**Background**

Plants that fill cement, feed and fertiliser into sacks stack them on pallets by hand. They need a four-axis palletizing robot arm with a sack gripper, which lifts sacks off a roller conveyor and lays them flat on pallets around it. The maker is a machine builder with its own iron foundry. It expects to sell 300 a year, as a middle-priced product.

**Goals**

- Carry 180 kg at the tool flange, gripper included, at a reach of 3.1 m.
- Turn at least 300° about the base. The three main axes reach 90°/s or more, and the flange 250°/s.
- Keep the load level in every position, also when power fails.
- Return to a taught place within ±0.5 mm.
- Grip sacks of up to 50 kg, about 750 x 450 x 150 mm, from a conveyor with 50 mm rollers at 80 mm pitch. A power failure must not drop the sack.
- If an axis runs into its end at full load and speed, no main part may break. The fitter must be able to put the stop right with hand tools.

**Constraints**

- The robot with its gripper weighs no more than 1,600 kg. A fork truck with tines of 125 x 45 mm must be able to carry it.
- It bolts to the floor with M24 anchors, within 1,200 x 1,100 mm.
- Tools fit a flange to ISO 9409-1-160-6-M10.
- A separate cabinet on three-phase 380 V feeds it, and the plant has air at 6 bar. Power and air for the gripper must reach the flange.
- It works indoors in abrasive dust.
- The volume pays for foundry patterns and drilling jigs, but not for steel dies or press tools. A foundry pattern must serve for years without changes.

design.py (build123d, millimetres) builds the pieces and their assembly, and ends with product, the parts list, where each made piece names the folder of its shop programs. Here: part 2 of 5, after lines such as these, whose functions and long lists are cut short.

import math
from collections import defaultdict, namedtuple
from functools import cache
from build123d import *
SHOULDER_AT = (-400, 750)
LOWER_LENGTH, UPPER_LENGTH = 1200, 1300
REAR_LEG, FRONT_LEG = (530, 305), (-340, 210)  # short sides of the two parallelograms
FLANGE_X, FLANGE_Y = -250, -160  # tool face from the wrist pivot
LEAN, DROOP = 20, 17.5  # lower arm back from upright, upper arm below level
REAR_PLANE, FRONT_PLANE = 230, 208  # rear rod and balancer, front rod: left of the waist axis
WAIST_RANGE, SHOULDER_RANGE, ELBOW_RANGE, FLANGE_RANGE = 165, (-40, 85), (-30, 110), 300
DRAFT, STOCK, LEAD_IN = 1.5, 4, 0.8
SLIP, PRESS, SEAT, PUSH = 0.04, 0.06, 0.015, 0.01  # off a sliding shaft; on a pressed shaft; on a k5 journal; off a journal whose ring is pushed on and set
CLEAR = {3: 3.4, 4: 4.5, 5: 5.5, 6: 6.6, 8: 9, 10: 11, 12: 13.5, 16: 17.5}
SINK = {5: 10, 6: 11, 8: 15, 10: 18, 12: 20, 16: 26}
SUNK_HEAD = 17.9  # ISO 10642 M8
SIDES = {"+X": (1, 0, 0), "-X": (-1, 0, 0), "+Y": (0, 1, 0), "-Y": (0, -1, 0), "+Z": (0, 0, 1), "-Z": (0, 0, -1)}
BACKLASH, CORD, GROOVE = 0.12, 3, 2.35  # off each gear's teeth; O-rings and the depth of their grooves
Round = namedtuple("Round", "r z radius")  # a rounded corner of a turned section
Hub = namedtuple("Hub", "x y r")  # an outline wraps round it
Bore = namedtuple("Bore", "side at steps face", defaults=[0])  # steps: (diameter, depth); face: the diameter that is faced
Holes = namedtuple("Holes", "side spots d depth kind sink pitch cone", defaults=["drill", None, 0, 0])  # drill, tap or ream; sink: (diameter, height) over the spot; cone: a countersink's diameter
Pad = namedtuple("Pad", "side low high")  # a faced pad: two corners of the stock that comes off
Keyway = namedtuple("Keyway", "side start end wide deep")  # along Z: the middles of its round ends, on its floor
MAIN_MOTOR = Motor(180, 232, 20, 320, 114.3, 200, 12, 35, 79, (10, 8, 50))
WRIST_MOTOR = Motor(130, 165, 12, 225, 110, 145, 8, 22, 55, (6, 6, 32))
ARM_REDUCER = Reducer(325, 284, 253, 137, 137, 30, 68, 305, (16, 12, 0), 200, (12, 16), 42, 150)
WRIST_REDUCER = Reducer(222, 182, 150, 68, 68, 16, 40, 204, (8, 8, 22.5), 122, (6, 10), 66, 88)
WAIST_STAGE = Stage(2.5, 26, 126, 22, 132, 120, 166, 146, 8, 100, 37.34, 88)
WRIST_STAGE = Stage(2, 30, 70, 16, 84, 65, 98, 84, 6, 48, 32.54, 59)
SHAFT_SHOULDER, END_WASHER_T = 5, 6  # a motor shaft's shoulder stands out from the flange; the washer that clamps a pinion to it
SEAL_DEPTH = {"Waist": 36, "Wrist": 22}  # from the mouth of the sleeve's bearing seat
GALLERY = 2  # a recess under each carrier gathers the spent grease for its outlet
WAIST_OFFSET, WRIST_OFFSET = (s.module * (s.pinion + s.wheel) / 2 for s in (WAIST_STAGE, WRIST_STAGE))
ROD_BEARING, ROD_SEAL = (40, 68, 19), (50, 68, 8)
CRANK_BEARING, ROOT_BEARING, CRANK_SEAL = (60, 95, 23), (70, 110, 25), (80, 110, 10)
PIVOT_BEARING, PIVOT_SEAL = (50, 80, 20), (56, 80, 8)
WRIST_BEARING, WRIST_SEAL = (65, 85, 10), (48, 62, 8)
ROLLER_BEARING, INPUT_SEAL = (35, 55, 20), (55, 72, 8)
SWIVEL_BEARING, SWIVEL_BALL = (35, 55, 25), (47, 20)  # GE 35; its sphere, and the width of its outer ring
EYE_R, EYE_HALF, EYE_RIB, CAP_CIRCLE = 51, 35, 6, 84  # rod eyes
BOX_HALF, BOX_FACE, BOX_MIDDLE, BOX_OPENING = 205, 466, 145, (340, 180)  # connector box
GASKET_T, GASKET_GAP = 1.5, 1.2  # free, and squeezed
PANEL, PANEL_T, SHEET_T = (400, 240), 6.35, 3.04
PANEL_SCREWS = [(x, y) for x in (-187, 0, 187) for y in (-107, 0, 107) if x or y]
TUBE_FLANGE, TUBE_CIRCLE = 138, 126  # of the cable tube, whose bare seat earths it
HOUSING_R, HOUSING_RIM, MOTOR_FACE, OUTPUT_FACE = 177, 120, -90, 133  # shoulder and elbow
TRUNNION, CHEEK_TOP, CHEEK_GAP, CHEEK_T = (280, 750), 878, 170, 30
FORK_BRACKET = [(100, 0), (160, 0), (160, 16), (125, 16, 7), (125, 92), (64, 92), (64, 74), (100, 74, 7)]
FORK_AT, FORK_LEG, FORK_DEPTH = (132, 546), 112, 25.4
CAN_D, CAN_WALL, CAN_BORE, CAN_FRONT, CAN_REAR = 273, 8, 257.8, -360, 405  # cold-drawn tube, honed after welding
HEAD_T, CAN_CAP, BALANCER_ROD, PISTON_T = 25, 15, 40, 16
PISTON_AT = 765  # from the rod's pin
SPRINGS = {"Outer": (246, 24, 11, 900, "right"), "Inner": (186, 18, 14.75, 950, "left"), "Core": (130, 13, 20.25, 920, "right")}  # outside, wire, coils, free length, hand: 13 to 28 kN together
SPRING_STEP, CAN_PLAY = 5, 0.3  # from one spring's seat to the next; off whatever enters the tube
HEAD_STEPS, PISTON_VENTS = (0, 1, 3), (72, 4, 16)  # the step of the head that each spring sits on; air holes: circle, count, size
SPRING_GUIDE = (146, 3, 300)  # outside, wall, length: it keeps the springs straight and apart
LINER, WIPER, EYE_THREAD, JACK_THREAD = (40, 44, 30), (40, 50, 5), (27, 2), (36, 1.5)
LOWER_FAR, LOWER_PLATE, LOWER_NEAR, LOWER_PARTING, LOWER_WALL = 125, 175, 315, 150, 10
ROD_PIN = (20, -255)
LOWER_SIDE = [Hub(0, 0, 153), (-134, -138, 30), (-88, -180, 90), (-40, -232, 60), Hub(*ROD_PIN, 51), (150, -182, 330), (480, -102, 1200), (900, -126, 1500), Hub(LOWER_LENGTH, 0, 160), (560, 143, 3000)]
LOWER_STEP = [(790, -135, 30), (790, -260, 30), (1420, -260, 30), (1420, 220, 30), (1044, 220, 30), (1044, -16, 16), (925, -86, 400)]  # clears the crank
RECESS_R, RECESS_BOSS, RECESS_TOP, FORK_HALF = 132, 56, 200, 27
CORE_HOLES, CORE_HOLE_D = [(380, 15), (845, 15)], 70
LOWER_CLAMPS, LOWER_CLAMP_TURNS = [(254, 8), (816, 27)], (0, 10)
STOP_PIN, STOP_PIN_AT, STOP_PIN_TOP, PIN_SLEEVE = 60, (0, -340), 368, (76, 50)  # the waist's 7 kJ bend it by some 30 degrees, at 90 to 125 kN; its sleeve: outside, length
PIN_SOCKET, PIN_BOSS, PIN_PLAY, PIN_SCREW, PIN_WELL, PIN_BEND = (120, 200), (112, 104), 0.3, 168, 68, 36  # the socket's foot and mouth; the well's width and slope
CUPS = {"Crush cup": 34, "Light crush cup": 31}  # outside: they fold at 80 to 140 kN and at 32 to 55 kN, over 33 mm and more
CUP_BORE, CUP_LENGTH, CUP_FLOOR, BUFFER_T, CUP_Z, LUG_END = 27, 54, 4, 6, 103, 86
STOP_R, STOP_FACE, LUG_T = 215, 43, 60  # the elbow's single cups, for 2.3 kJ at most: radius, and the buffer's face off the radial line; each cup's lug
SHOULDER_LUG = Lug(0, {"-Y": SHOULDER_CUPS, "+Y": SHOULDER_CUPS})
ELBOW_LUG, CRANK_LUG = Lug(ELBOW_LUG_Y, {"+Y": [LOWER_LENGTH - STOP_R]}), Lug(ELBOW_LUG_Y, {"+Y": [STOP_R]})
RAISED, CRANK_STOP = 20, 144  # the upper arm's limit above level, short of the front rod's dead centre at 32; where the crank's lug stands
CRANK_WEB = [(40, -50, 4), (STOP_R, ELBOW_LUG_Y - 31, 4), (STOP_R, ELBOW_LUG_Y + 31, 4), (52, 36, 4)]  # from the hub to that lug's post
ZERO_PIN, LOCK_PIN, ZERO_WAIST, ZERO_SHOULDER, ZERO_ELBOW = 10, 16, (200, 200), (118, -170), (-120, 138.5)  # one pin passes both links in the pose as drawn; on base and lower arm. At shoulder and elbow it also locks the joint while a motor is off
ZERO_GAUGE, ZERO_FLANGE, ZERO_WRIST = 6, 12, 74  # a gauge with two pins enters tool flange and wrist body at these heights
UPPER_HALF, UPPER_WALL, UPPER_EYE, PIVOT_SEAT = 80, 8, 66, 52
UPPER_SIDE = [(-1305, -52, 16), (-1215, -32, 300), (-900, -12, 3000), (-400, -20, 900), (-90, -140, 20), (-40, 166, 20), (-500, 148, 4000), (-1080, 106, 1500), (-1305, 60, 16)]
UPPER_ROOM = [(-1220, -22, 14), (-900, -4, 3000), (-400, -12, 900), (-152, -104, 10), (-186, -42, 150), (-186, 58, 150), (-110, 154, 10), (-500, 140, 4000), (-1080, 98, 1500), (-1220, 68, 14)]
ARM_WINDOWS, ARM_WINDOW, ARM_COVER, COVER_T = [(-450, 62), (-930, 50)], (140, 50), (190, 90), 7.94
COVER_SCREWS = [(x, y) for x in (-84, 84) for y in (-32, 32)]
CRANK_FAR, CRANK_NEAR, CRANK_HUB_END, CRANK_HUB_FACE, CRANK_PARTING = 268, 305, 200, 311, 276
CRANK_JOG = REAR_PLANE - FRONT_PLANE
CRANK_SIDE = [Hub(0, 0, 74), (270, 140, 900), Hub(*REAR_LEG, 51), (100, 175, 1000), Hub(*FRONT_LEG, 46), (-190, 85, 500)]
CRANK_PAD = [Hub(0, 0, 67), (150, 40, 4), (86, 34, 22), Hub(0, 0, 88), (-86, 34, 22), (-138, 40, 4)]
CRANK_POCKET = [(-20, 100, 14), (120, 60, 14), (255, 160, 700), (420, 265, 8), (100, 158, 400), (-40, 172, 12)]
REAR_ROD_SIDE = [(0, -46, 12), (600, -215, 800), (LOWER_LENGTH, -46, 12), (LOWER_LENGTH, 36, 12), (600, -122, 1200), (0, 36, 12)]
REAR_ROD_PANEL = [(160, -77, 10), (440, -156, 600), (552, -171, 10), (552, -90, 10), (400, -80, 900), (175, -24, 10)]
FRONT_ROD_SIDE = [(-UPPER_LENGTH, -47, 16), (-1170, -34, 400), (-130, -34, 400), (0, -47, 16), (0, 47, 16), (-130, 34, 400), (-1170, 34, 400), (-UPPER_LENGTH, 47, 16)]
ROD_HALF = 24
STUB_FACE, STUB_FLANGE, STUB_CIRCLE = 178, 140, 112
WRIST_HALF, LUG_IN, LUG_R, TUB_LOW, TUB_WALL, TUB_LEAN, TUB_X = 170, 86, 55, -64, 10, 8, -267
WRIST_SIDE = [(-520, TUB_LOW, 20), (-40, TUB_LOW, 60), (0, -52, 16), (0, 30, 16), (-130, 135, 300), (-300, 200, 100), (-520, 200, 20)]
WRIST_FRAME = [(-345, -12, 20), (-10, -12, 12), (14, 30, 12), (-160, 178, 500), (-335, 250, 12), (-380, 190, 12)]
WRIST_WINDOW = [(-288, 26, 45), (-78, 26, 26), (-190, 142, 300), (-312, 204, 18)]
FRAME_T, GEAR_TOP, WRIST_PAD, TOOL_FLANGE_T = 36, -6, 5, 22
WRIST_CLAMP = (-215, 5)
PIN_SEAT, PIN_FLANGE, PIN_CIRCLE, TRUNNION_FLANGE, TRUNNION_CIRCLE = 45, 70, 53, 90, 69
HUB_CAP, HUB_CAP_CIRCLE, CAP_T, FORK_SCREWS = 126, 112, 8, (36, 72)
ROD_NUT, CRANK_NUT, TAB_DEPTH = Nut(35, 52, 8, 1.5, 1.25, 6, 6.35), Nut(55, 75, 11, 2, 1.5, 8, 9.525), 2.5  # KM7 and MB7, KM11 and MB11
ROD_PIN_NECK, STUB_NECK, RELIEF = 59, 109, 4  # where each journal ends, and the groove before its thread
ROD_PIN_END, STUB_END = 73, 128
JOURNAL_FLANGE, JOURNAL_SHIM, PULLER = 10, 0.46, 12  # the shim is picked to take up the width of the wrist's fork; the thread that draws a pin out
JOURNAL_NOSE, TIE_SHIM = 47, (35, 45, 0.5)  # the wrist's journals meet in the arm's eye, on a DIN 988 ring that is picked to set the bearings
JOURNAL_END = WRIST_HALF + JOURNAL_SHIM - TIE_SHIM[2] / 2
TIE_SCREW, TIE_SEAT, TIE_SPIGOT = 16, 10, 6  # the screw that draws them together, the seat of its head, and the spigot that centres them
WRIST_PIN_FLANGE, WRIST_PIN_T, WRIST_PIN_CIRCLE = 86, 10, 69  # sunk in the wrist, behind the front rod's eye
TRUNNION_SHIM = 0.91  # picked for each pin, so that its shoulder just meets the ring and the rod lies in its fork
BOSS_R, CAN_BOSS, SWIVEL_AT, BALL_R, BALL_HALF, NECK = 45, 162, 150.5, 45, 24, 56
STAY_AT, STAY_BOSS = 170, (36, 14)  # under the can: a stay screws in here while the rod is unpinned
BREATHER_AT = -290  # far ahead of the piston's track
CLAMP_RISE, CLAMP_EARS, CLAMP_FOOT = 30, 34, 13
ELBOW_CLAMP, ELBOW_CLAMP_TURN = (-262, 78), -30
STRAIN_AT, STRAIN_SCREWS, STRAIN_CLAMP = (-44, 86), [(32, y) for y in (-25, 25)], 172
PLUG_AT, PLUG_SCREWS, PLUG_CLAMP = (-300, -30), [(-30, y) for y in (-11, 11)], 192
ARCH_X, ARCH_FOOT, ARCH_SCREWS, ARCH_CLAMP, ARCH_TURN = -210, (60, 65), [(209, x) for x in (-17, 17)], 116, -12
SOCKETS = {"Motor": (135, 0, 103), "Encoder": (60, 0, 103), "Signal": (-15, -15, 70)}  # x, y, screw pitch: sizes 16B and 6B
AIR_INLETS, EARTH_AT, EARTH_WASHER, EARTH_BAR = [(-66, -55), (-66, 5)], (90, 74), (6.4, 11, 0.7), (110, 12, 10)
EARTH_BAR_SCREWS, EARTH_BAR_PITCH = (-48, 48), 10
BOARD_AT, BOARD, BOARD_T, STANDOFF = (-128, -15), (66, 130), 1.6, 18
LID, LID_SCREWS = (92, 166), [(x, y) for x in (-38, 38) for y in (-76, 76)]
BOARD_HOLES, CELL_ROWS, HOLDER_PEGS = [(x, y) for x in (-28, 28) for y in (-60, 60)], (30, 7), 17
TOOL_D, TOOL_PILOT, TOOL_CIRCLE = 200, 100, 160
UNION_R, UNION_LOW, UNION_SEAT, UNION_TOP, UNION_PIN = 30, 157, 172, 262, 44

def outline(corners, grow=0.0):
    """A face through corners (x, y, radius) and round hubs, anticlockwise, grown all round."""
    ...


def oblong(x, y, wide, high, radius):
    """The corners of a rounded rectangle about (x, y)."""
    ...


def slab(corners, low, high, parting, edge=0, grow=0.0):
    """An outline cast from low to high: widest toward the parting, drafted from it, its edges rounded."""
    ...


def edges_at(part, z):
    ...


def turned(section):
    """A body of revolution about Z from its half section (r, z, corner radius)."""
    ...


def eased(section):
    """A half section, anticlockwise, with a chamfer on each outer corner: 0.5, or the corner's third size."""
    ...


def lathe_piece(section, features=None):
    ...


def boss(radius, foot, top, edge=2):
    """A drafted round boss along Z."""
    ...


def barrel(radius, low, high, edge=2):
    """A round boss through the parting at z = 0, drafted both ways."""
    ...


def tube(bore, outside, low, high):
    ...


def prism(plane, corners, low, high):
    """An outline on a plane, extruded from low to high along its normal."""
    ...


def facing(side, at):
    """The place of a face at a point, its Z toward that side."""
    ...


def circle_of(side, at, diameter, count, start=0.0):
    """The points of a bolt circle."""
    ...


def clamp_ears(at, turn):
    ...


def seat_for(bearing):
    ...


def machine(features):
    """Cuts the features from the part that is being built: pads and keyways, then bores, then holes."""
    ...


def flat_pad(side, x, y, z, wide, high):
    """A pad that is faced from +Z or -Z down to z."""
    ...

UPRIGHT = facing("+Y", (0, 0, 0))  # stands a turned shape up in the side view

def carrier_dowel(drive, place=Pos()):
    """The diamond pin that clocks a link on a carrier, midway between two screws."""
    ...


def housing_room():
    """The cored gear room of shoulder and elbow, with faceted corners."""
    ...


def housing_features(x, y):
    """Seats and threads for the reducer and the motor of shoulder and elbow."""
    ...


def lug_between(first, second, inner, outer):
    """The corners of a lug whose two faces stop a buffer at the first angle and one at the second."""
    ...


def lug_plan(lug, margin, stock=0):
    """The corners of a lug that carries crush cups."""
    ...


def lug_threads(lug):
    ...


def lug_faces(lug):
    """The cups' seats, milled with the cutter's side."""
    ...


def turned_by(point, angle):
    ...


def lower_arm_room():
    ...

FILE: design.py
@cache
def lower_arm_casting():
    pad = LOWER_FAR - 2 - STOCK
    with BuildPart() as part:
        add(slab(LOWER_SIDE, LOWER_FAR, LOWER_NEAR, LOWER_PARTING))
        fillet(edges_at(part, LOWER_FAR), 10)
        add(slab(LOWER_STEP, LOWER_PLATE, LOWER_NEAR + 1, LOWER_NEAR + 1, 14), mode=Mode.SUBTRACT)
        fillet(list({*part.edges(Select.NEW), *edges_at(part, LOWER_NEAR)}), 8)
        add(boss(RECESS_R - 4, LOWER_NEAR + 1, LOWER_PLATE, 10), mode=Mode.SUBTRACT)
        add(boss(RECESS_BOSS, LOWER_PLATE - 5, RECESS_TOP + STOCK))
        with PolarLocations(0, 3, 60):
            add(slab(oblong(92, 0, 90, 14, 5), LOWER_PLATE - 5, RECESS_TOP - 2, 0, 3))
        add(prism(Plane.ZY, oblong(REAR_PLANE, -295, 2 * FORK_HALF, 200, 8), -200, 200), mode=Mode.SUBTRACT)
        add(slab(oblong(0, -295, 400, 200, 8), LOWER_FAR - 1, LOWER_PARTING - 1, 0, 6), mode=Mode.SUBTRACT)
        add(Pos(LOWER_LENGTH, 0) * boss(STUB_FLANGE / 2 + 3, LOWER_PLATE - 5, STUB_FACE + STOCK))
        with Locations((0, 0), (LOWER_LENGTH, 0)):
            add(boss(139, LOWER_FAR + 5, pad))
        add([slab(lug_plan(lug, 22, STOCK), LUG_END, LOWER_FAR + 5, LOWER_PARTING) for lug in (SHOULDER_LUG, ELBOW_LUG)])
        for x, y in LOWER_CLAMPS:
            add(slab(oblong(x, y, 40, 104, 18), LOWER_NEAR - 5, LOWER_NEAR + 3 + STOCK, 0))
        add(lower_arm_room(), mode=Mode.SUBTRACT)
    return part.part


def lower_arm_features():
    drive, face, ends = ARM_REDUCER, LOWER_FAR - 2, {"shoulder": 0, "elbow": LOWER_LENGTH}
    return {
        **{f"{name} seat": Bore("-Z", (x, 0, face), [(drive.carrier, OUTPUT_FACE - face), (drive.seal - 10, OUTPUT_FACE - face + GALLERY), (50, 57)], 284) for name, x in ends.items()},
        "carrier dowels": Holes("-Z", [carrier_dowel(drive, facing("-Z", (x, 0, OUTPUT_FACE))) for x in ends.values()], 10, 14, "ream"),
        "shoulder mastering hole": Holes("-Z", [(*ZERO_SHOULDER, LOWER_FAR)], LOCK_PIN, 16, "ream"),
        "elbow mastering hole": Holes("-Z", [(LOWER_LENGTH + ZERO_ELBOW[0], ZERO_ELBOW[1], LOWER_FAR)], LOCK_PIN, LOWER_PLATE - LOWER_FAR + 3, "ream"),
        "grease outlet": Holes("+Z", [(-48, 0, RECESS_TOP)], 10, 12, "tap", pitch=1),
        "grease way": Holes("-Z", [(-48, 0, OUTPUT_FACE)], 8, 56),
        **{f"{name} screws": Holes("+Z", circle_of("+Z", (x, 0, OUTPUT_FACE + 25), drive.carrier_circle, drive.carrier_screws[0], 15), CLEAR[16], 30, sink=(SINK[16], 19)) for name, x in ends.items()},
        **{f"core hole {x}": Bore("-Z", (x, y, LOWER_FAR), [(CORE_HOLE_D, LOWER_WALL + 2)]) for x, y in CORE_HOLES},
        **lug_faces(SHOULDER_LUG),
        **lug_faces(ELBOW_LUG),
        "plug seat": Bore("+Z", (0, 0, RECESS_TOP), [(72, 22)], 2 * RECESS_BOSS + 4),
        "stub seat": Bore("+Z", (LOWER_LENGTH, 0, STUB_FACE), [(80, GROOVE), (72, 8)], STUB_FLANGE + 10),
        "stub screws": Holes("+Z", circle_of("+Z", (LOWER_LENGTH, 0, STUB_FACE), STUB_CIRCLE, 8, 22.5), 10, 21, "tap"),
        "pin seat": Bore("+Z", (*ROD_PIN, LOWER_NEAR), [(PIN_FLANGE + 1, 10)]),
        "pin bore": Holes("+Z", [(*ROD_PIN, LOWER_NEAR - 10)], ROLLER_BEARING[0], 134, "ream", cone=ROLLER_BEARING[0] + 2 * LEAD_IN),
        "pin screws": Holes("+Z", circle_of("+Z", (*ROD_PIN, LOWER_NEAR - 10), PIN_CIRCLE, 4), 6, 14, "tap"),
        **{f"clamp pad {x}": flat_pad("+Z", x, y, LOWER_NEAR + 3, 44, 108) for x, y in LOWER_CLAMPS},
        "clamp screws": Holes("+Z", [ear for at, turn in zip(LOWER_CLAMPS, LOWER_CLAMP_TURNS) for ear in clamp_ears((*at, LOWER_NEAR + 3), turn)], 6, 18, "tap"),
    }


def lower_arm_threads():
    return lug_threads(SHOULDER_LUG) | lug_threads(ELBOW_LUG)


def make_lower_arm():
    with BuildPart() as part:
        add(lower_arm_casting())
        machine(lower_arm_features() | lower_arm_threads())
    return part.part


def upper_arm_room():
    """The hollow of the beam, with the two windows that its core hangs by."""
    with BuildPart() as part:
        add(slab(UPPER_ROOM, UPPER_WALL - UPPER_HALF, UPPER_HALF - UPPER_WALL, 0, 6))
        add(slab(oblong(-STOP_R, -6, 120, 100, 14), UPPER_HALF - 26, UPPER_HALF, UPPER_HALF, 4), mode=Mode.SUBTRACT)  # root of the stop lug
        add([slab(oblong(x, y, *ARM_WINDOW, 12), -UPPER_HALF - 45, -60, 0) for x, y in ARM_WINDOWS])
    return part.part


@cache
def upper_arm_casting():
    with BuildPart() as part:
        add(slab(UPPER_SIDE, -UPPER_HALF, UPPER_HALF, 0, 12))
        add(turned([(0, MOTOR_FACE + 4), (HOUSING_R - 2.5, MOTOR_FACE + 4, 16), (HOUSING_R, 0), (HOUSING_R - 3.5, HOUSING_RIM + STOCK), (0, HOUSING_RIM + STOCK)]))
        add(boss(122, MOTOR_FACE + 8, MOTOR_FACE - STOCK))
        add(Pos(-UPPER_LENGTH, 0) * barrel(UPPER_EYE + 1, -UPPER_HALF - 2 - STOCK, UPPER_HALF + 2 + STOCK))
        add(slab(lug_between(CRANK_STOP + RAISED, 270 - LEAN - DROOP + ELBOW_RANGE[0], 168, 254), UPPER_HALF - 8, HOUSING_RIM - 1, 0, 1.5))
        add(Pos(ELBOW_CLAMP) * boss(46, 5 - UPPER_HALF, MOTOR_FACE - STOCK))
        add(Pos(PLUG_AT[0], PLUG_AT[1] + 22) * boss(31, 5 - UPPER_HALF, MOTOR_FACE - STOCK))
        for x, y in ARM_WINDOWS:
            add(slab(oblong(x, y, ARM_COVER[0] + 4, ARM_COVER[1] + 4, 10), -UPPER_HALF - 2 - STOCK, 5 - UPPER_HALF, 0))
        add([upper_arm_room(), housing_room()], mode=Mode.SUBTRACT)
    return part.part


def upper_arm_features():
    face = UPPER_HALF + 2
    return {
        **housing_features(0, 0),
        **{f"eye {side}": Bore(side, (-UPPER_LENGTH, 0, z), [(seat_for(PIVOT_BEARING), face - PIVOT_SEAT), (70, face + 1)], 2 * UPPER_EYE + 4) for side, z in (("+Z", face), ("-Z", -face))},
        **{f"cover pad {x}": flat_pad("-Z", x, y, -face, ARM_COVER[0] + 8, ARM_COVER[1] + 8) for x, y in ARM_WINDOWS},
        "mastering hole": Holes("+Z", [(*turned_by(ZERO_ELBOW, 90 - LEAN - DROOP), HOUSING_RIM - 1)], LOCK_PIN, 20, "ream"),
        "clamp pad": Bore("-Z", (*ELBOW_CLAMP, MOTOR_FACE), [], 98),
        "clamp screws": Holes("-Z", clamp_ears((*ELBOW_CLAMP, MOTOR_FACE), ELBOW_CLAMP_TURN), 6, 10, "tap"),
        "bracket pad": Bore("-Z", (PLUG_AT[0], PLUG_AT[1] + 22, MOTOR_FACE), [], 68),
        "bracket screws": Holes("-Z", [(PLUG_AT[0] + y, PLUG_AT[1] - x, MOTOR_FACE) for x, y in PLUG_SCREWS], 6, 11, "tap"),
        "cover screws": Holes("-Z", [(x + a, y + b, -face) for x, y in ARM_WINDOWS for a, b in COVER_SCREWS], 6, 15, "tap"),
    }


def make_upper_arm():
    with BuildPart() as part:
        add(upper_arm_casting())
        machine(upper_arm_features())
    return part.part


@cache
def crank_casting():
    back, tip = CRANK_FAR + 2, CRANK_NEAR - CRANK_JOG
    with BuildPart() as part:
        add(slab(CRANK_SIDE, back - CRANK_JOG, CRANK_NEAR, CRANK_PARTING, 6))
        add(prism(Plane.XZ, [(-420, tip), (-275, tip, 20), (-220, CRANK_NEAR + 2), (-420, CRANK_NEAR + 2)], -400, 100), mode=Mode.SUBTRACT)
        add(prism(Plane.XZ, [(-275, back - CRANK_JOG - 2), (620, back - CRANK_JOG - 2), (620, back), (-220, back, 20)], -400, 100), mode=Mode.SUBTRACT)
        add(slab(CRANK_POCKET, back - 1, CRANK_NEAR - 14, 0, 5), mode=Mode.SUBTRACT)
        add(boss(67, back + 4, CRANK_HUB_END - STOCK))
        with Locations(Rot(Z=CRANK_STOP)):  # the post of the upper arm's raising stop, and its web
            add(slab(lug_plan(CRANK_LUG, 26, STOCK), LUG_END, back + 4, CRANK_PARTING, grow=4))
            add(slab(CRANK_WEB, CRANK_HUB_END + 6, back + 4, CRANK_PARTING, 3))
        add(slab(CRANK_PAD, CRANK_NEAR - 5, CRANK_HUB_FACE - 2, 0, 2))
        add(boss(64, CRANK_NEAR - 5, CRANK_HUB_FACE + STOCK))
        add(slab(oblong(ARCH_X, ARCH_SCREWS[0][0], ARCH_FOOT[0], 24, 4), CRANK_NEAR - 12, CRANK_NEAR + 2 + STOCK, 0))
        add(Pos(REAR_LEG) * boss(40, back + 4, CRANK_FAR - STOCK))
        add(Pos(FRONT_LEG) * boss(40, back, CRANK_FAR - CRANK_JOG - STOCK))
    return part.part


def crank_features():
    tips = {"rear": (*REAR_LEG, CRANK_FAR), "front": (*FRONT_LEG, CRANK_FAR - CRANK_JOG)}
    return {
        "inner seat": Bore("-Z", (0, 0, CRANK_HUB_END), [(seat_for(ROOT_BEARING), 38), (85, 72)], 140),
        **{f"{name} pin": Bore("-Z", at, [(PIN_SEAT, 38)], 86) for name, at in tips.items()},
        "bracket pad": flat_pad("+Z", ARCH_X, ARCH_SCREWS[0][0], CRANK_NEAR + 2, ARCH_FOOT[0] + 4, 28),
        "bracket screws": Holes("+Z", [(ARCH_X + x, y, CRANK_NEAR + 2) for y, x in ARCH_SCREWS], 6, 13, "tap"),
        "outer seat": Bore("+Z", (0, 0, CRANK_HUB_FACE), [(seat_for(CRANK_BEARING), 42)], 136),
        "cap screws": Holes("+Z", circle_of("+Z", (0, 0, CRANK_HUB_FACE), HUB_CAP_CIRCLE, 4, 45), 5, 11, "tap"),
    }


def make_bell_crank():
    with BuildPart() as part:
        add(crank_casting())
        machine(crank_features())
        with Locations(Rot(Z=CRANK_STOP)):
            machine(lug_faces(CRANK_LUG) | lug_threads(CRANK_LUG))
    return part.part


def eye_features(x, cap):
    """Two bearing seats with a rib between them, and threads on the side of the cap."""
    seat = (seat_for(ROD_BEARING), EYE_HALF - EYE_RIB)
    features = {
        f"eye {x} left": Bore("+Z", (x, 0, EYE_HALF), [seat, (60, EYE_HALF + EYE_RIB + 1)], 2 * EYE_R + 4),
        f"eye {x} right": Bore("-Z", (x, 0, -EYE_HALF), [seat], 2 * EYE_R + 4),
    }
    if cap:
        features[f"cap screws {x}"] = Holes(cap, circle_of(cap, (x, 0, SIDES[cap][2] * EYE_HALF), CAP_CIRCLE, 4, 45), 5, 11, "tap")
    return features


@cache
def rear_rod_casting():
    with BuildPart() as part:
        add(slab(REAR_ROD_SIDE, -ROD_HALF, ROD_HALF, 0, 7))
        for panel in (REAR_ROD_PANEL, [(LOWER_LENGTH - x, y, r) for x, y, r in REAR_ROD_PANEL[::-1]]):
            add([slab(panel, ROD_HALF - 5, ROD_HALF + 1, 50, 4), slab(panel, -ROD_HALF - 1, -2, -50, 6)], mode=Mode.SUBTRACT)
        with Locations((0, 0), (LOWER_LENGTH, 0)):
            add(Rot(Z=90) * barrel(EYE_R, -EYE_HALF - STOCK, EYE_HALF + STOCK))
    return part.part


def rear_rod_features():
    return {**eye_features(0, None), **eye_features(LOWER_LENGTH, "-Z")}


def make_rear_rod():
    with BuildPart() as part:
        add(rear_rod_casting())
        machine(rear_rod_features())
    return part.part


@cache
def front_rod_casting():
    with BuildPart() as part:
        add(slab(FRONT_ROD_SIDE, -ROD_HALF, ROD_HALF, 0, 13))
        add(slab(oblong(-UPPER_LENGTH / 2, 0, UPPER_LENGTH - 200, 44, 14), -ROD_HALF - 1, ROD_HALF - 12, -50, 6), mode=Mode.SUBTRACT)
        with Locations((0, 0), (-UPPER_LENGTH, 0)):
            add(Rot(Z=90) * barrel(EYE_R, -EYE_HALF - STOCK, EYE_HALF + STOCK))
    return part.part


def front_rod_features():
    return {**eye_features(0, "-Z"), **eye_features(-UPPER_LENGTH, "+Z")}


def make_front_rod():
    with BuildPart() as part:
        add(front_rod_casting())
        machine(front_rod_features())
    return part.part


def tub(inset, low):
    """The wrist's round-nosed body, which leans forward, from a height upward."""
    r = WRIST_HALF - 2 - inset
    with BuildPart() as part:
        loft([Plane(UPRIGHT).offset(y) * outline([Hub(TUB_X - (y - TUB_LOW) * math.tan(math.radians(TUB_LEAN)), 0, r), (80, -r), (80, r)]) for y in (low, 280)], ruled=True)
        fillet(part.faces().sort_by(Axis.Y)[0].edges().sort_by(Axis.X)[:3], 8)
    return part.part


@cache
def wrist_casting():
    drive, motor_x, step = WRIST_REDUCER, FLANGE_X - WRIST_OFFSET, FLANGE_Y + TOOL_FLANGE_T + WRIST_REDUCER.rim_to
    with BuildPart() as part:
        add(tub(0, TUB_LOW - 1))
        add(slab(WRIST_SIDE, -200, 200, 0), mode=Mode.INTERSECT)
        add(tub(TUB_WALL, TUB_LOW + 14), mode=Mode.SUBTRACT)
        add(prism(Plane.ZY, [(-200, 45), (-120, 52, 150), (120, 186), (120, 300), (-200, 300)], -100, 600), mode=Mode.SUBTRACT)
        add(prism(Plane(UPRIGHT), oblong(-100, 0, 80, 2 * (WRIST_HALF - TUB_WALL), 1), TUB_LOW + 10, TUB_LOW + 22))  # the floor's rear beam, rebated for the arm's eye
        add(prism(Plane(UPRIGHT), oblong(-80, 0, 70, 110, 4), TUB_LOW + 14, 0), mode=Mode.SUBTRACT)
        add(prism(Plane(UPRIGHT), oblong(10, 0, 180, 2 * LUG_IN + 4, 10), -100, 100), mode=Mode.SUBTRACT)
        add(slab(WRIST_FRAME, WRIST_HALF - FRAME_T, WRIST_HALF - 1, WRIST_HALF - FRAME_T + 8, 6))
        add(slab(WRIST_WINDOW, 110, WRIST_HALF, WRIST_HALF), mode=Mode.SUBTRACT)
        add([boss(LUG_R, LUG_IN, WRIST_HALF + STOCK), boss(LUG_R, -LUG_IN, -WRIST_HALF - STOCK)])
        add(Pos(FRONT_LEG) * boss(EYE_R - 2, WRIST_HALF - 45, WRIST_HALF + STOCK))
        with Locations(Pos(FLANGE_X, 0) * UPRIGHT):
            add(turned([(0, step - STOCK), (113, step - STOCK), (116, -82, 20), (136, -58), (96, -54, 5), (94, -20, 10), (56, -18, 5), (54, GEAR_TOP, 4), (0, GEAR_TOP)]))
        add(prism(Plane(UPRIGHT), oblong(motor_x, 0, 130, 130, 30), -58, WRIST_PAD + STOCK))
        add(slab(oblong(*WRIST_CLAMP, 40, 90, 8), -WRIST_HALF - 2 - STOCK, 8 - WRIST_HALF, 0))
        seat = drive.body / 2 - STOCK
        add(Pos(FLANGE_X, 0) * UPRIGHT * turned([(0, -110), (seat, -110), (seat, -70), (78, -70), (78, -34, 3), (0, -34)]), mode=Mode.SUBTRACT)
    return part.part

def wrist_features():
    drive, motor, step = WRIST_REDUCER, WRIST_MOTOR, FLANGE_Y + TOOL_FLANGE_T + WRIST_REDUCER.rim_to
    pad, ends = (FLANGE_X - WRIST_OFFSET, WRIST_PAD, 0), (("+Z", WRIST_HALF), ("-Z", -WRIST_HALF))
    x, y = WRIST_CLAMP
    return {
        "reducer seat": Bore("-Y", (FLANGE_X, step, 0), [(drive.body, 31)], drive.rim + 10),
        "reducer screws": Holes("-Y", circle_of("-Y", (FLANGE_X, step, 0), drive.rim_circle, drive.rim_screws[0], drive.rim_screws[2]), 8, 18, "tap"),
        "sleeve bearing": Bore("-Y", (FLANGE_X, -32, 0), [(WRIST_BEARING[1] + SLIP / 2, 10), (76, 13), (WRIST_SEAL[1], SEAL_DEPTH["Wrist"]), (WRIST_STAGE.tube + 3, 28)], 110),
        "motor seat": Bore("+Y", pad, [(motor.spigot, 6), (96, 61), (40, 65)], 160),
        "motor screws": Holes("+Y", circle_of("+Y", pad, motor.circle, 4, 45), motor.screw, 16, "tap"),
        "grease inlet": Holes("+Y", [(FLANGE_X + 48, -21, 48)], 10, 17, "tap", (18, 5), 1),
        "union pin": Holes("+Y", [(FLANGE_X + UNION_PIN, GEAR_TOP, 0)], 6, 11, "ream"),
        "mastering hole": Holes("+Z", [(FLANGE_X, FLANGE_Y + ZERO_WRIST, 113)], ZERO_GAUGE, 12, "ream", (SINK[6], 5)),
        **{f"lug {side}": Bore(side, (0, 0, z), [(PIVOT_SEAL[0], WRIST_HALF - LUG_IN + 1)], 2 * LUG_R + 4) for side, z in ends},
        **{f"journal screws {side}": Holes(side, circle_of(side, (0, 0, z), CAP_CIRCLE, 6, 30), 6, 14, "tap") for side, z in ends},
        "rod pin": Bore("+Z", (*FRONT_LEG, WRIST_HALF), [(WRIST_PIN_FLANGE + 1, WRIST_PIN_T), (PIN_SEAT, 46)], 2 * EYE_R),
        "pin screws": Holes("+Z", circle_of("+Z", (*FRONT_LEG, WRIST_HALF - WRIST_PIN_T), WRIST_PIN_CIRCLE, 6), 6, 14, "tap"),
        "clamp pad": flat_pad("-Z", x, y, -WRIST_HALF - 2, 44, 94),
        "clamp screws": Holes("-Z", [(x, y + a, -WRIST_HALF - 2) for a in (-CLAMP_EARS, CLAMP_EARS)], 6, 17, "tap"),
    }


def make_wrist_body():
    with BuildPart() as part:
        add(wrist_casting())
        machine(wrist_features())
    return part.part


# ---------------------------------------------------------------- Turned pieces
def flange_holes(circle, count, screw, seat, sunk, side="-Z", start=0):
    """Counterbored screw holes through a flange."""
    return {"screws": Holes(side, circle_of("+Z", (0, 0, seat), circle, count, start), CLEAR[screw], 4 + (abs(seat) if abs(seat) < 9 else 16), sink=(SINK[screw], sunk + 1))}


def threaded_end(nut, shoulder, end):
    """Relief groove, thread and starting chamfer for a locknut."""
    r = nut.d / 2
    return [(r - nut.pitch, shoulder), (r - nut.pitch, shoulder + RELIEF), (r, shoulder + RELIEF, 0), (r, end, nut.pitch)]


def tab_keyway(nut, shoulder, end):
    """It takes the lock washer's inner tab."""
    floor = nut.d / 2 - TAB_DEPTH - 0.5
    return {"keyway": Keyway("+X", (floor, 0, end + nut.keyway), (floor, 0, shoulder + nut.keyway / 2 + 0.2), nut.keyway, TAB_DEPTH + 0.5)}


def rod_pin_stem():
    """Seal track, journal and thread of a pin that carries a rod's eye."""
    journal = (ROD_BEARING[0] - PUSH) / 2
    return [(ROD_SEAL[0] / 2, 13, 1), (journal, 13), (journal, ROD_PIN_NECK), *threaded_end(ROD_NUT, ROD_PIN_NECK, ROD_PIN_END), (0, ROD_PIN_END)]


def rod_pin_section():
    return eased([(0, -37), ((PIN_SEAT + PRESS) / 2, -37, 1), ((PIN_SEAT + PRESS) / 2, 0), (ROD_SEAL[0] / 2, 0, 0.3), *rod_pin_stem()])


def make_rod_pin():
    return lathe_piece(rod_pin_section(), tab_keyway(ROD_NUT, ROD_PIN_NECK, ROD_PIN_END))


def wrist_pin_section():
    """The front rod's pin in the aluminium wrist: its seat takes the shear, and its screwed flange the overhang."""
    seat, flange = (PIN_SEAT + PRESS) / 2, WRIST_PIN_FLANGE / 2
    return eased([(0, -44), (seat, -44, 1), (seat, -WRIST_PIN_T), (flange, -WRIST_PIN_T), (flange, 0), (ROD_SEAL[0] / 2, 0), *rod_pin_stem()])


def wrist_pin_holes():
    return flange_holes(WRIST_PIN_CIRCLE, 6, 6, -6, 6, "+Z")


def make_wrist_pin():
    return lathe_piece(wrist_pin_section(), wrist_pin_holes() | tab_keyway(ROD_NUT, ROD_PIN_NECK, ROD_PIN_END))


def horn_pin_section():
    seat, journal = (ROD_SEAL[0] - SLIP) / 2, (ROD_BEARING[0] - PUSH) / 2
    return eased([(CLEAR[12] / 2, -12, 0), (TRUNNION_FLANGE / 2, -12, 1), (TRUNNION_FLANGE / 2, 0), (seat, 0), (seat, 40, 1), (journal, 40), (journal, 89), (14 - SLIP / 2, 89), (14 - SLIP / 2, 98), (CLEAR[12] / 2, 98, 0)])


def trunnion_holes():
    return flange_holes(TRUNNION_CIRCLE, 6, 8, -4, 8)


def make_horn_pin():
    return lathe_piece(horn_pin_section(), trunnion_holes())


def horn_sleeve_section():
    return eased([(0, 10), (14, 10), (14, 0), ((ROD_SEAL[0] - SLIP) / 2, 0, 1), ((ROD_SEAL[0] - SLIP) / 2, 43), (0, 43)])


def horn_sleeve_holes():
    return {"draw screw": Holes("-Z", [(0, 0, 10)], 12, 35, "tap")}


def make_horn_sleeve():
    return lathe_piece(horn_sleeve_section(), horn_sleeve_holes())


def puller_thread(section):
    return {"puller": Holes("-Z", [(0, 0, section[0][1])], PULLER, 24, "tap")}


def trunnion_pin_section():
    shoulder, journal = CHEEK_GAP + CHEEK_T - 10 + TRUNNION_SHIM - SWIVEL_AT - SWIVEL_BEARING[2] / 2, (SWIVEL_BEARING[0] + SEAT) / 2
    tip = shoulder + SWIVEL_BEARING[2] - 1
    return eased([(0, -12), (TRUNNION_FLANGE / 2, -12, 1), (TRUNNION_FLANGE / 2, 0), ((PIN_SEAT - SLIP) / 2, 0), ((PIN_SEAT - SLIP) / 2, shoulder, 1), (journal, shoulder), (journal, tip, 1), (0, tip)])


def make_trunnion_pin():
    return lathe_piece(trunnion_pin_section(), trunnion_holes() | puller_thread(trunnion_pin_section()))


def balancer_pin_section():
    """Its tapered nose gathers the shims and bearings of the rod's eye."""
    r = (ROLLER_BEARING[0] - SLIP / 2) / 2
    return eased([(0, -10), (PIN_FLANGE / 2, -10, 1), (PIN_FLANGE / 2, 0), (r, 0), (r, 121, 0), (r - 5.5, 132, 0), (0, 132)])


def balancer_pin_holes():
    return flange_holes(PIN_CIRCLE, 4, 6, -4, 6)


def make_balancer_pin():
    return lathe_piece(balancer_pin_section(), balancer_pin_holes() | puller_thread(balancer_pin_section()))


def stub_shaft_section():
    root, journal = (ROOT_BEARING[0] - PUSH) / 2, (CRANK_BEARING[0] - PUSH) / 2
    return eased([(0, -7), (36 - SLIP / 2, -7), (36 - SLIP / 2, 0), (STUB_FLANGE / 2, 0), (STUB_FLANGE / 2, 18, 1), (CRANK_SEAL[0] / 2, 18), (CRANK_SEAL[0] / 2, 35, 1), (root, 35), (root, 62, 1), (journal, 62), (journal, STUB_NECK), *threaded_end(CRANK_NUT, STUB_NECK, STUB_END), (0, STUB_END)])


def stub_shaft_holes():
    return flange_holes(STUB_CIRCLE, 8, 10, 7, 11, "+Z", 22.5)


def grease_outlet(side, at, length):
    """A radial way for a reducer's spent grease, tapped for a flush plug."""
    return {"grease outlet": Holes(side, [at], 10, 12, "tap", pitch=1), "grease way": Holes(side, [at], 8, length)}


def stub_shaft_ways():
    return {**grease_outlet("-Y", (0, -STUB_FLANGE / 2, 9), 56), "way from the reducer": Holes("-Z", [(0, -20, -7)], 7, 15)}


def make_stub_shaft():
    return lathe_piece(stub_shaft_section(), stub_shaft_holes() | stub_shaft_ways() | tab_keyway(CRANK_NUT, STUB_NECK, STUB_END))


def journal_flank():
    """From the underside of its flange; its shoulder bears on the bearing's cone, and its nose on the other journal's."""
    journal, seat, shoulder = (PIVOT_BEARING[0] - PUSH) / 2, (PIVOT_SEAL[0] - SLIP / 2) / 2, WRIST_HALF + JOURNAL_SHIM - PIVOT_SEAT - PIVOT_BEARING[2]
    tip = shoulder + PIVOT_BEARING[2]
    return [(EYE_R, -JOURNAL_FLANGE, 1.5), (EYE_R, 0), (seat, 0), (seat, shoulder, 0.8), (journal, shoulder), (journal, tip, 1), (JOURNAL_NOSE / 2, tip), (JOURNAL_NOSE / 2, JOURNAL_END, 1)]


def wrist_journal_section():
    spigot, end = (TIE_SHIM[0] - SLIP) / 2, JOURNAL_END + TIE_SPIGOT
    return eased([(0, -JOURNAL_FLANGE), *journal_flank(), (spigot, JOURNAL_END), (spigot, end, 1), (0, end)])


def tie_journal_section():
    """The right journal, which the tie screw passes."""
    hole, head, recess, floor = CLEAR[TIE_SCREW] / 2, SINK[TIE_SCREW] / 2, TIE_SHIM[0] / 2, JOURNAL_END - TIE_SPIGOT - 1
    return eased([(hole, TIE_SEAT, 0), (head, TIE_SEAT), (head, -JOURNAL_FLANGE), *journal_flank(), (recess, JOURNAL_END), (recess, floor), (hole, floor, 0)])


def wrist_journal_holes():
    return flange_holes(CAP_CIRCLE, 6, 6, -4, 6, start=30)


def tie_thread():
    return {"tie screw": Holes("+Z", [(0, 0, JOURNAL_END + TIE_SPIGOT)], TIE_SCREW, 30, "tap")}


def make_wrist_journal():
    return lathe_piece(wrist_journal_section(), wrist_journal_holes() | tie_thread())


def make_tie_journal():
    return lathe_piece(tie_journal_section(), wrist_journal_holes())


def flat_piece(blank, thickness):
    with BuildPart() as part:
        extrude(blank, thickness)
    return part.part


def shim_blank(outside, seat, screws):
    with BuildSketch() as sketch:
        Circle(outside / 2)
        Circle(seat / 2 + 0.5, mode=Mode.SUBTRACT)
        with Locations([at[:2] for at in screws.spots]):
            Circle(math.ceil(screws.d) / 2, mode=Mode.SUBTRACT)
    return sketch.face()


def journal_shim_blank():
    return shim_blank(2 * EYE_R, PIVOT_SEAL[0], wrist_journal_holes()["screws"])


def trunnion_shim_blank():
    return shim_blank(TRUNNION_FLANGE, PIN_SEAT, trunnion_holes()["screws"])


def make_trunnion_shim():
    return flat_piece(trunnion_shim_blank(), TRUNNION_SHIM)


def make_journal_shim():
    return flat_piece(journal_shim_blank(), JOURNAL_SHIM)


def cap_section(outside, pilot):
    return eased([(0, 1), (pilot / 2 - 4, 1), (pilot / 2 - 4, -3), (pilot / 2 - 0.1, -3), (pilot / 2 - 0.1, 0), (outside / 2, 0), (outside / 2, CAP_T, 1.5), (0, CAP_T)])


def cap_holes(circle):
    return flange_holes(circle, 4, 5, 3, CAP_T - 3, "+Z", 45)


def make_pivot_cap():
    return lathe_piece(cap_section(2 * EYE_R - 2, ROD_BEARING[1]), cap_holes(CAP_CIRCLE))


def make_hub_cap():
    return lathe_piece(cap_section(HUB_CAP, CRANK_BEARING[1]), cap_holes(HUB_CAP_CIRCLE))


def waist_tube_section():
    """Its flange closes on an O-ring, and a lip seal runs on its far end."""
    r, spigot = WAIST_STAGE.tube / 2, (WAIST_STAGE.tube + 4 - 0.15) / 2
    return eased([(r - 6, -4, 2), (TUBE_FLANGE / 2, -4), (TUBE_FLANGE / 2, 0), (spigot, 0), (spigot, 30, 1), (r, 30), (r, 252, 1), (r - 6, 252, 2)])


def waist_tube_holes():
    return {"screws": Holes("-Z", circle_of("+Z", (0, 0, -4), TUBE_CIRCLE, 4, 45), CLEAR[5], 5)}


def make_waist_tube():
    return lathe_piece(waist_tube_section(), waist_tube_holes())


def wrist_tube_section():
    """Pressed in up to its collar; a lip seal runs on it, and the rotary union sits on its far end."""
    r, seat, top = WRIST_STAGE.tube / 2, (WRIST_STAGE.tube + 4 + PRESS) / 2, UNION_SEAT - 8
    return eased([(r - 4, -4, 2), (r + 4.5, -4), (r + 4.5, 0), (seat, 0), (seat, 14, 1), (r, 14), (r, top, 1), (r - 4, top, 1)])


def make_wrist_tube():
    return lathe_piece(wrist_tube_section())


def tool_flange_section():
    bore, pilot, gallery, top = WRIST_STAGE.tube / 2 + 2, WRIST_REDUCER.carrier / 2, WRIST_REDUCER.seal / 2 - 3, TOOL_FLANGE_T
    return eased([(bore, 8), (TOOL_PILOT / 2, 8), (TOOL_PILOT / 2, 0), (TOOL_D / 2, 0, 1), (TOOL_D / 2, top + 4, 1), (pilot, top + 4), (pilot, top), (gallery, top), (gallery, top - GALLERY), (bore, top - GALLERY)])


def tool_flange_ways():
    return {
        **grease_outlet("-X", (-TOOL_D / 2, 0, 14), 67),
        "way from the reducer": Holes("+Z", [(-37, 0, TOOL_FLANGE_T - GALLERY)], 7, 5),
        "carrier dowel": Holes("+Z", [carrier_dowel(WRIST_REDUCER, Pos(Z=TOOL_FLANGE_T) * Rot(Z=180))], 10, 14, "ream"),
        "mastering hole": Holes("-Y", [(0, -TOOL_D / 2, ZERO_FLANGE)], ZERO_GAUGE, 10, "ream"),
    }


def tool_flange_holes():
    return {
        **flange_holes(WRIST_REDUCER.carrier_circle, 6, 10, 11, 11, start=15),
        "tool screws": Holes("-Z", circle_of("+Z", (0, 0, 0), TOOL_CIRCLE, 6, 30), 10, 15.5, "tap"),
        "tool dowel": Holes("-Z", [(TOOL_CIRCLE / 2, 0, 0)], 10, 14, "ream"),
    }


def make_tool_flange():
    return lathe_piece(tool_flange_section(), tool_flange_holes() | tool_flange_ways())


def centring_ring_section():
    return eased([(44, -6), ((TOOL_PILOT - SLIP) / 2, -6), ((TOOL_PILOT - SLIP) / 2, 7.8), (44, 7.8)])


def make_centring_ring():
    return lathe_piece(centring_ring_section())


# ---------------------------------------------------------------- Spur stages
def gear_face(module, teeth):
    """Involute teeth at 20 degrees, one of them on +X, with backlash."""
    pitch = module * teeth / 2
    base, root, tip = pitch * math.cos(math.radians(20)), pitch - 1.25 * module, pitch + module
    involute = lambda r: math.tan(math.acos(min(base / r, 1))) - math.acos(min(base / r, 1))
    half = lambda r: math.degrees((math.pi * module / 2 - BACKLASH) / (2 * pitch) + involute(pitch) - involute(r))
    point = lambda r, angle: Vector(r, 0).rotate(Axis.Z, angle)
    edges, form, step = [], max(pitch - module, base + 0.1), 360 / teeth
    foot = half(root) + math.degrees(0.15 * module / root)
    for k in range(teeth):
        for way in (-1, 1):
            edges.append(Edge.make_three_point_arc(*(point(r, k * step + way * half(r)) for r in (form, pitch, tip))))
            edges.append(Edge.make_line(point(form, k * step + way * half(form)), point(root, k * step + way * foot)))
        edges.append(Edge.make_line(point(tip, k * step - half(tip)), point(tip, k * step + half(tip))))
        edges.append(Edge.make_line(point(root, k * step + foot), point(root, (k + 1) * step - foot)))
    return Face(Wire(edges))


def wheel_section(stage, rim):
    bore, web = (stage.journal + SEAT + SLIP) / 2, stage.width
    return eased([(bore, 0), (rim, 0, 0), (rim, web, 0), (bore + 3, web), (bore + 3, web + 6), (bore, web + 6)])


def wheel_holes(stage):
    return flange_holes(stage.circle, 6, stage.screw, stage.width - stage.screw - 1, stage.screw + 1, "+Z")


def gear(stage, teeth, width, section, holes):
    core = stage.module * (teeth / 2 - 1.5)
    with BuildPart() as part:
        extrude(gear_face(stage.module, teeth), width, dir=(0, 0, 1))
        Cylinder(core - 0.5, 3 * width, mode=Mode.SUBTRACT)
        add(turned(section(core)))
        machine(holes)
    return part.part


def make_waist_wheel():
    return gear(WAIST_STAGE, WAIST_STAGE.wheel, WAIST_STAGE.width, lambda rim: wheel_section(WAIST_STAGE, rim), wheel_holes(WAIST_STAGE))


def make_wrist_wheel():
    return gear(WRIST_STAGE, WRIST_STAGE.wheel, WRIST_STAGE.width, lambda rim: wheel_section(WRIST_STAGE, rim), wheel_holes(WRIST_STAGE))


def washer_seat(stage, motor):
    """From the pinion's end: just past the end of the shaft."""
    return stage.drop - motor.shaft_length - 1


def pinion_section(stage, motor, rim):
    bore, length, seat = motor.shaft / 2, stage.drop - SHAFT_SHOULDER, washer_seat(stage, motor)
    return eased([(bore, seat), (bore + 5.5, seat), (bore + 5.5, 0), (rim, 0, 0), (rim, stage.width + 4, 0), (bore + 10, stage.width + 4), (bore + 10, length), (bore, length)])


def pinion(stage, motor):
    with BuildPart() as part:
        add(gear(stage, stage.pinion, stage.width + 4, lambda rim: pinion_section(stage, motor, rim), {}))
        Box(keyway_top(motor), motor.key[0], 200, align=(Align.MIN, Align.CENTER, Align.CENTER), mode=Mode.SUBTRACT)
    return part.part


def keyway_top(motor):
    return motor.shaft / 2 + {10: 3.3, 6: 2.8}[motor.key[0]]  # DIN 6885


def make_waist_pinion():
    return pinion(WAIST_STAGE, MAIN_MOTOR)


def make_wrist_pinion():
    return pinion(WRIST_STAGE, WRIST_MOTOR)


# ---------------------------------------------------------------- Balancer, along Z from its trunnions
SEATS_HIGH, GLAND = len(SPRINGS) * SPRING_STEP, (88, 10, 56, 72)  # the guide bush's flange, its thickness, body and screw circle
SPIGOT_R, BAND_ROOT, BAND_GROOVE = (CAN_BORE - CAN_PLAY) / 2, CAN_BORE - CAN_PLAY - 5, (3, 13)
TUBE_ENDS, CAP_SPIGOT, CAP_TURNS = (CAN_FRONT + HEAD_T - 10, CAN_REAR - CAN_CAP), 28, [22.5 + 45 * k for k in range(8)]


def balancer_tube_features():
    return {"breather": Holes("-X", [(-CAN_D / 2, 0, BREATHER_AT)], 16, CAN_WALL + 4, "tap", pitch=1.5)}


def tube_screw_hole():
    return {"cap screw": Holes("+X", [(CAN_D / 2, 0, TUBE_ENDS[1] - CAP_SPIGOT / 2)], CLEAR[8], CAN_WALL + 2, cone=SUNK_HEAD + 0.6)}


def make_balancer_tube():
    with BuildPart() as part:
        add(Rot(Z=45) * tube(CAN_BORE, CAN_D, *TUBE_ENDS))
        machine(balancer_tube_features())
        with Locations([Rot(Z=turn) for turn in CAP_TURNS]):
            machine(tube_screw_hole())
    return part.part


def spring_seats(face, way, *more):
    """The steps that seat and centre the nested springs, and one at each further radius, from the outside in."""
    radii = sorted([*((outside - 1) / 2 - wire for outside, wire, *_ in SPRINGS.values()), *more], reverse=True)
    return [(r, face + way * (k + top) * SPRING_STEP) for k, r in enumerate(radii) for top in (0, 1)]


def balancer_head_section():
    (flange, deep, bore, _), spigot, top = GLAND, (SPRING_GUIDE[0] - CAN_PLAY) / 2 - SPRING_GUIDE[1], HEAD_T + SEATS_HIGH + SPRING_STEP
    return eased([(bore / 2, deep), (flange / 2 + 0.5, deep), (flange / 2 + 0.5, 0), Round(CAN_D / 2, 0, 8), (CAN_D / 2, HEAD_T - 10, 2), (SPIGOT_R, HEAD_T - 10), (SPIGOT_R, HEAD_T, 1),
                  *spring_seats(HEAD_T, 1, spigot), (bore / 2, top)])


def balancer_head_holes():
    return {"bush screws": Holes("-Z", circle_of("+Z", (0, 0, GLAND[1]), GLAND[3], 4), 6, 15, "tap")}


def make_balancer_head():
    return lathe_piece(balancer_head_section(), balancer_head_holes())


def make_spring_guide():
    outside, wall, length = SPRING_GUIDE
    return tube(outside - 2 * wall, outside, 0, length)


def balancer_cap_section():
    """Its rim takes the piston, and so the springs' preload, while the rod is unpinned."""
    r = SPIGOT_R
    return eased([(0, 0), (r - 15, 0), (r - 15, -CAP_SPIGOT), (r, -CAP_SPIGOT, 1), (r, 0), (CAN_D / 2, 0), Round(CAN_D / 2, CAN_CAP, 13), (0, CAN_CAP)])


def cap_screw_thread():
    return {"cap screw": Holes("+X", [(SPIGOT_R, 0, -CAP_SPIGOT / 2)], 8, 18, "tap")}


def jack_thread():
    """A jack screw in place of the plug pushes the rod out to its pin, and takes the load off the pin."""
    return {"jack": Holes("+Z", [(0, 0, CAN_CAP)], JACK_THREAD[0], CAN_CAP + 4, "tap", pitch=JACK_THREAD[1])}


def make_balancer_cap():
    with BuildPart() as part:
        add(lathe_piece(balancer_cap_section(), jack_thread()))
        with Locations([Rot(Z=turn) for turn in CAP_TURNS]):
            machine(cap_screw_thread())
    return part.part


def trunnion_boss_section(stock=0):
    """From the can's axis; stock stays in the bearing's seat until the can is welded."""
    low, floor, seat = CAN_BORE / 2 - 1, SWIVEL_AT - SWIVEL_BALL[1] / 2, seat_for(SWIVEL_BEARING) / 2 - stock
    return eased([(23, low, 0), (BOSS_R, low, 0), (BOSS_R, CAN_BOSS, 1), (seat, CAN_BOSS, LEAD_IN), (seat, floor + stock), (23, floor + stock, 0)])


def make_trunnion_boss():
    """Its saddle lies on the tube's full wall."""
    with BuildPart() as part:
        add(turned(trunnion_boss_section()))
        Cylinder(CAN_D / 2, 3 * BOSS_R, rotation=(90, 0, 0), mode=Mode.SUBTRACT)
    return part.part


def stay_boss_section():
    return rod(STAY_BOSS[0], 0, STAY_BOSS[1], 1)


def stay_thread():
    return {"stay": Holes("+Z", [(0, 0, STAY_BOSS[1])], 12, STAY_BOSS[1] + 3, "tap")}


def make_stay_boss():
    return lathe_piece(stay_boss_section(), stay_thread())


def guide_bush_section():
    """It holds the rod's wiper and liner, and comes out forward with the springs left in."""
    flange, deep, body, _ = GLAND
    bore, end = BALANCER_ROD / 2 + 0.5, deep + LINER[2]
    return eased([(bore, WIPER[2]), (WIPER[1] / 2, WIPER[2]), (WIPER[1] / 2, 0), (flange / 2, 0), (flange / 2, deep), ((body - SLIP) / 2, deep), ((body - SLIP) / 2, end, 1), (LINER[1] / 2, end), (LINER[1] / 2, deep), (bore, deep)])


def guide_bush_holes():
    return flange_holes(GLAND[3], 4, 6, 6, 6)


def make_guide_bush():
    return lathe_piece(guide_bush_section(), guide_bush_holes())


def piston_section():
    r, band, (low, high) = SPIGOT_R - 1.2, BAND_ROOT / 2, BAND_GROOVE
    return eased([(11, 2, 0), (BALANCER_ROD / 2 + SLIP, 2), (BALANCER_ROD / 2 + SLIP, -SEATS_HIGH), *spring_seats(0, -1)[::-1], (r, 0), (r, low, 0), (band, low), (band, high), (r, high, 0), (r, PISTON_T), (11, PISTON_T, 0)])


def piston_vents():
    circle, count, d = PISTON_VENTS
    return {"air holes": Holes("+Z", circle_of("+Z", (0, 0, PISTON_T), circle, count), d, PISTON_T + SEATS_HIGH + 1)}


def make_piston():
    return lathe_piece(piston_section(), piston_vents())


def balancer_rod_holes():
    return {"eye": Holes("-Z", [(0, 0, NECK)], EYE_THREAD[0], 44, "tap", pitch=EYE_THREAD[1]), "piston": Holes("+Z", [(0, 0, PISTON_AT + 2)], 20, 36, "tap")}


def balancer_rod_flats():
    """For the spanner that tightens the eye; they stay inside the can."""
    low, high = PISTON_AT - 90, PISTON_AT - 40
    return {"left flat": Pad("+Y", (-30, 18, low), (30, 21, high)), "right flat": Pad("-Y", (-30, -21, low), (30, -18, high))}


def make_balancer_rod():
    return lathe_piece([(0, NECK), (BALANCER_ROD / 2, NECK), (BALANCER_ROD / 2, PISTON_AT + 2), (0, PISTON_AT + 2)], balancer_rod_holes() | balancer_rod_flats())


EYE_RELIEF = (22, 8, 2)  # root, width, corner radius


def rod_eye_section():
    (root, wide, corner), r = EYE_RELIEF, EYE_THREAD[0] / 2
    return eased([(0, -BALL_R + 3), Round(BALL_R, -BALL_R + 3, 30), Round(BALL_R, 22, 20), (20, 44), (20, NECK), Round(root / 2, NECK, corner), Round(root / 2, NECK + wide, corner), (r, NECK + wide, 0), (r, NECK + 40, 2), (0, NECK + 40)])


def rod_eye_features():
    return {
        "left flat": Pad("+Y", (-BALL_R, BALL_HALF, -BALL_R), (BALL_R, BALL_R + 1, BALL_R)),
        "right flat": Pad("-Y", (-BALL_R, -BALL_R - 1, -BALL_R), (BALL_R, -BALL_HALF, BALL_R)),
        "bore": Bore("+Y", (0, BALL_HALF, 0), [(seat_for(ROLLER_BEARING), BALL_HALF + ROLLER_BEARING[2]), (49, 2 * BALL_HALF + 1)]),
    }


def make_rod_eye():
    return lathe_piece(rod_eye_section(), rod_eye_features())


PIN_AT = Vector(SHOULDER_AT) + Vector(ROD_PIN).rotate(Axis.Z, 90 - LEAN)
PIN_TO_TRUNNION = Vector(TRUNNION) - PIN_AT
SPRING_SEATS = {name: (HEAD_T + step * SPRING_STEP, PISTON_AT - k * SPRING_STEP) for k, (name, step) in enumerate(zip(SPRINGS, HEAD_STEPS))}  # from the can's front, and from the rod's pin
SPRING_FITTED = {name: rear - PIN_TO_TRUNNION.length - CAN_FRONT - front for name, (front, rear) in SPRING_SEATS.items()}


def spring(name):
    outside, wire, *_ = SPRINGS[name]
    return tube(outside - 2 * wire, outside, 0, SPRING_FITTED[name])  # the room that its coils take


def make_outer_spring():
    return spring("Outer")


def make_inner_spring():
    return spring("Inner")


def make_core_spring():
    return spring("Core")


# ---------------------------------------------------------------- Stops, plates and brackets
def stop_pin_thread():
    return {"pin screw": Holes("-Y", [(0, -STOP_PIN / 2, PIN_SCREW)], 12, 24, "tap")}


def make_stop_pin():
    return lathe_piece(rod(STOP_PIN, PIN_SOCKET[0], STOP_PIN_TOP, 0), stop_pin_thread())


def cup_section(name):
    r, bore, hole = CUPS[name] / 2, CUP_BORE / 2, CLEAR[8] / 2
    return eased([(hole, 0, 0), (r, 0), (r, CUP_LENGTH), (bore, CUP_LENGTH), (bore, CUP_FLOOR), (hole, CUP_FLOOR, 0)])


def make_crush_cup():
    return lathe_piece(cup_section("Crush cup"))


def make_light_crush_cup():
    return lathe_piece(cup_section("Light crush cup"))


def fork_bracket_holes():
    return {"screws": Holes("+Z", [(FORK_LEG, y, FORK_DEPTH / 2) for y in FORK_SCREWS], CLEAR[10], FORK_DEPTH + 1)}


def make_fork_bracket():
    with BuildPart() as part:
        extrude(outline(FORK_BRACKET), FORK_DEPTH / 2, both=True)
        machine(fork_bracket_holes())
    return part.part


def arm_cover_threads():
    return {"clamp screws": Holes("+Z", [(0, y, COVER_T) for y in (-CLAMP_EARS, CLAMP_EARS)], 6, COVER_T + 2, "tap")}


def arm_cover_blank():
    with BuildSketch() as sketch:
        RectangleRounded(*ARM_COVER, 8)
        with Locations(COVER_SCREWS):
            Circle(3.5, mode=Mode.SUBTRACT)
    return sketch.face()


def make_arm_cover():
    with BuildPart() as part:
        extrude(arm_cover_blank(), COVER_T)
        machine(arm_cover_threads())
    return part.part


def socket_screws(x, y, pitch):
    return [(x + a, y + b) for a in (-16, 16) for b in (-pitch / 2, pitch / 2)]


def connector_plate_blank():
    with BuildSketch() as sketch:
        RectangleRounded(*PANEL, 8)
        for x, y, pitch in SOCKETS.values():
            with Locations((x, y)):
                RectangleRounded(35, pitch - 17, 2, mode=Mode.SUBTRACT)
        with Locations(BOARD_AT):
            RectangleRounded(BOARD[0] + 10, BOARD[1] + 10, 4, mode=Mode.SUBTRACT)
        with Locations(*PANEL_SCREWS, *((STRAIN_AT[0] + across, STRAIN_AT[1] - up) for up, across in STRAIN_SCREWS)):
            Circle(CLEAR[6] / 2, mode=Mode.SUBTRACT)
    return sketch.face()


def connector_plate_holes():
    return {
        "socket screws": Holes("+Z", [(*spot, PANEL_T) for socket in SOCKETS.values() for spot in socket_screws(*socket)], 4, PANEL_T + 2, "tap"),
        "air inlets": Holes("+Z", [(*at, PANEL_T) for at in AIR_INLETS], 14, PANEL_T + 2, "tap", pitch=1),
        "earth bar screws": Holes("-Z", [(EARTH_AT[0] + x, EARTH_AT[1], 0) for x in EARTH_BAR_SCREWS], 6, PANEL_T + 2, "tap"),
        "cover screws": Holes("+Z", [(BOARD_AT[0] + x, BOARD_AT[1] + y, PANEL_T) for x, y in LID_SCREWS], 4, PANEL_T + 2, "tap"),
    }


def make_connector_plate():
    with BuildPart() as part:
        extrude(connector_plate_blank(), PANEL_T)
        machine(connector_plate_holes())
    return part.part


def battery_cover_blank():
    with BuildSketch() as sketch:
        RectangleRounded(*LID, 6)
        with Locations(LID_SCREWS):
            Circle(CLEAR[4] / 2, mode=Mode.SUBTRACT)
    return sketch.face()


def battery_cover_holes():
    return {"standoffs": Holes("+Z", [(x, y, SHEET_T) for x, y in BOARD_HOLES], 4.2, SHEET_T + 1)}


def make_battery_cover():
    """It carries the board, which comes out on its leads when the cells are changed."""
    with BuildPart() as part:
        extrude(battery_cover_blank(), SHEET_T)
        machine(battery_cover_holes())
    return part.part


def gasket_blank(outside, opening, screws, screw):
    with BuildSketch() as sketch:
        RectangleRounded(*outside, 8)
        RectangleRounded(*opening, 8, mode=Mode.SUBTRACT)
        with Locations(screws):
            Circle(CLEAR[screw] / 2, mode=Mode.SUBTRACT)
    return sketch.face()


def panel_gasket_blank():
    return gasket_blank(PANEL, (BOX_OPENING[0] + 6, BOX_OPENING[1] + 6), PANEL_SCREWS, 6)


def cover_gasket_blank():
    return gasket_blank(LID, (BOARD[0] + 10, BOARD[1] + 10), LID_SCREWS, 4)


def make_panel_gasket():
    return flat_piece(panel_gasket_blank(), GASKET_T)


def make_cover_gasket():
    return flat_piece(cover_gasket_blank(), GASKET_T)


def make_encoder_board():
    with BuildPart() as part:
        with BuildSketch():
            Rectangle(*BOARD)
            with Locations(*BOARD_HOLES, *((way * HOLDER_PEGS / 2, y) for way in (-1, 1) for y in CELL_ROWS)):
                Circle(1.6, mode=Mode.SUBTRACT)
        extrude(amount=BOARD_T)
    return part.part
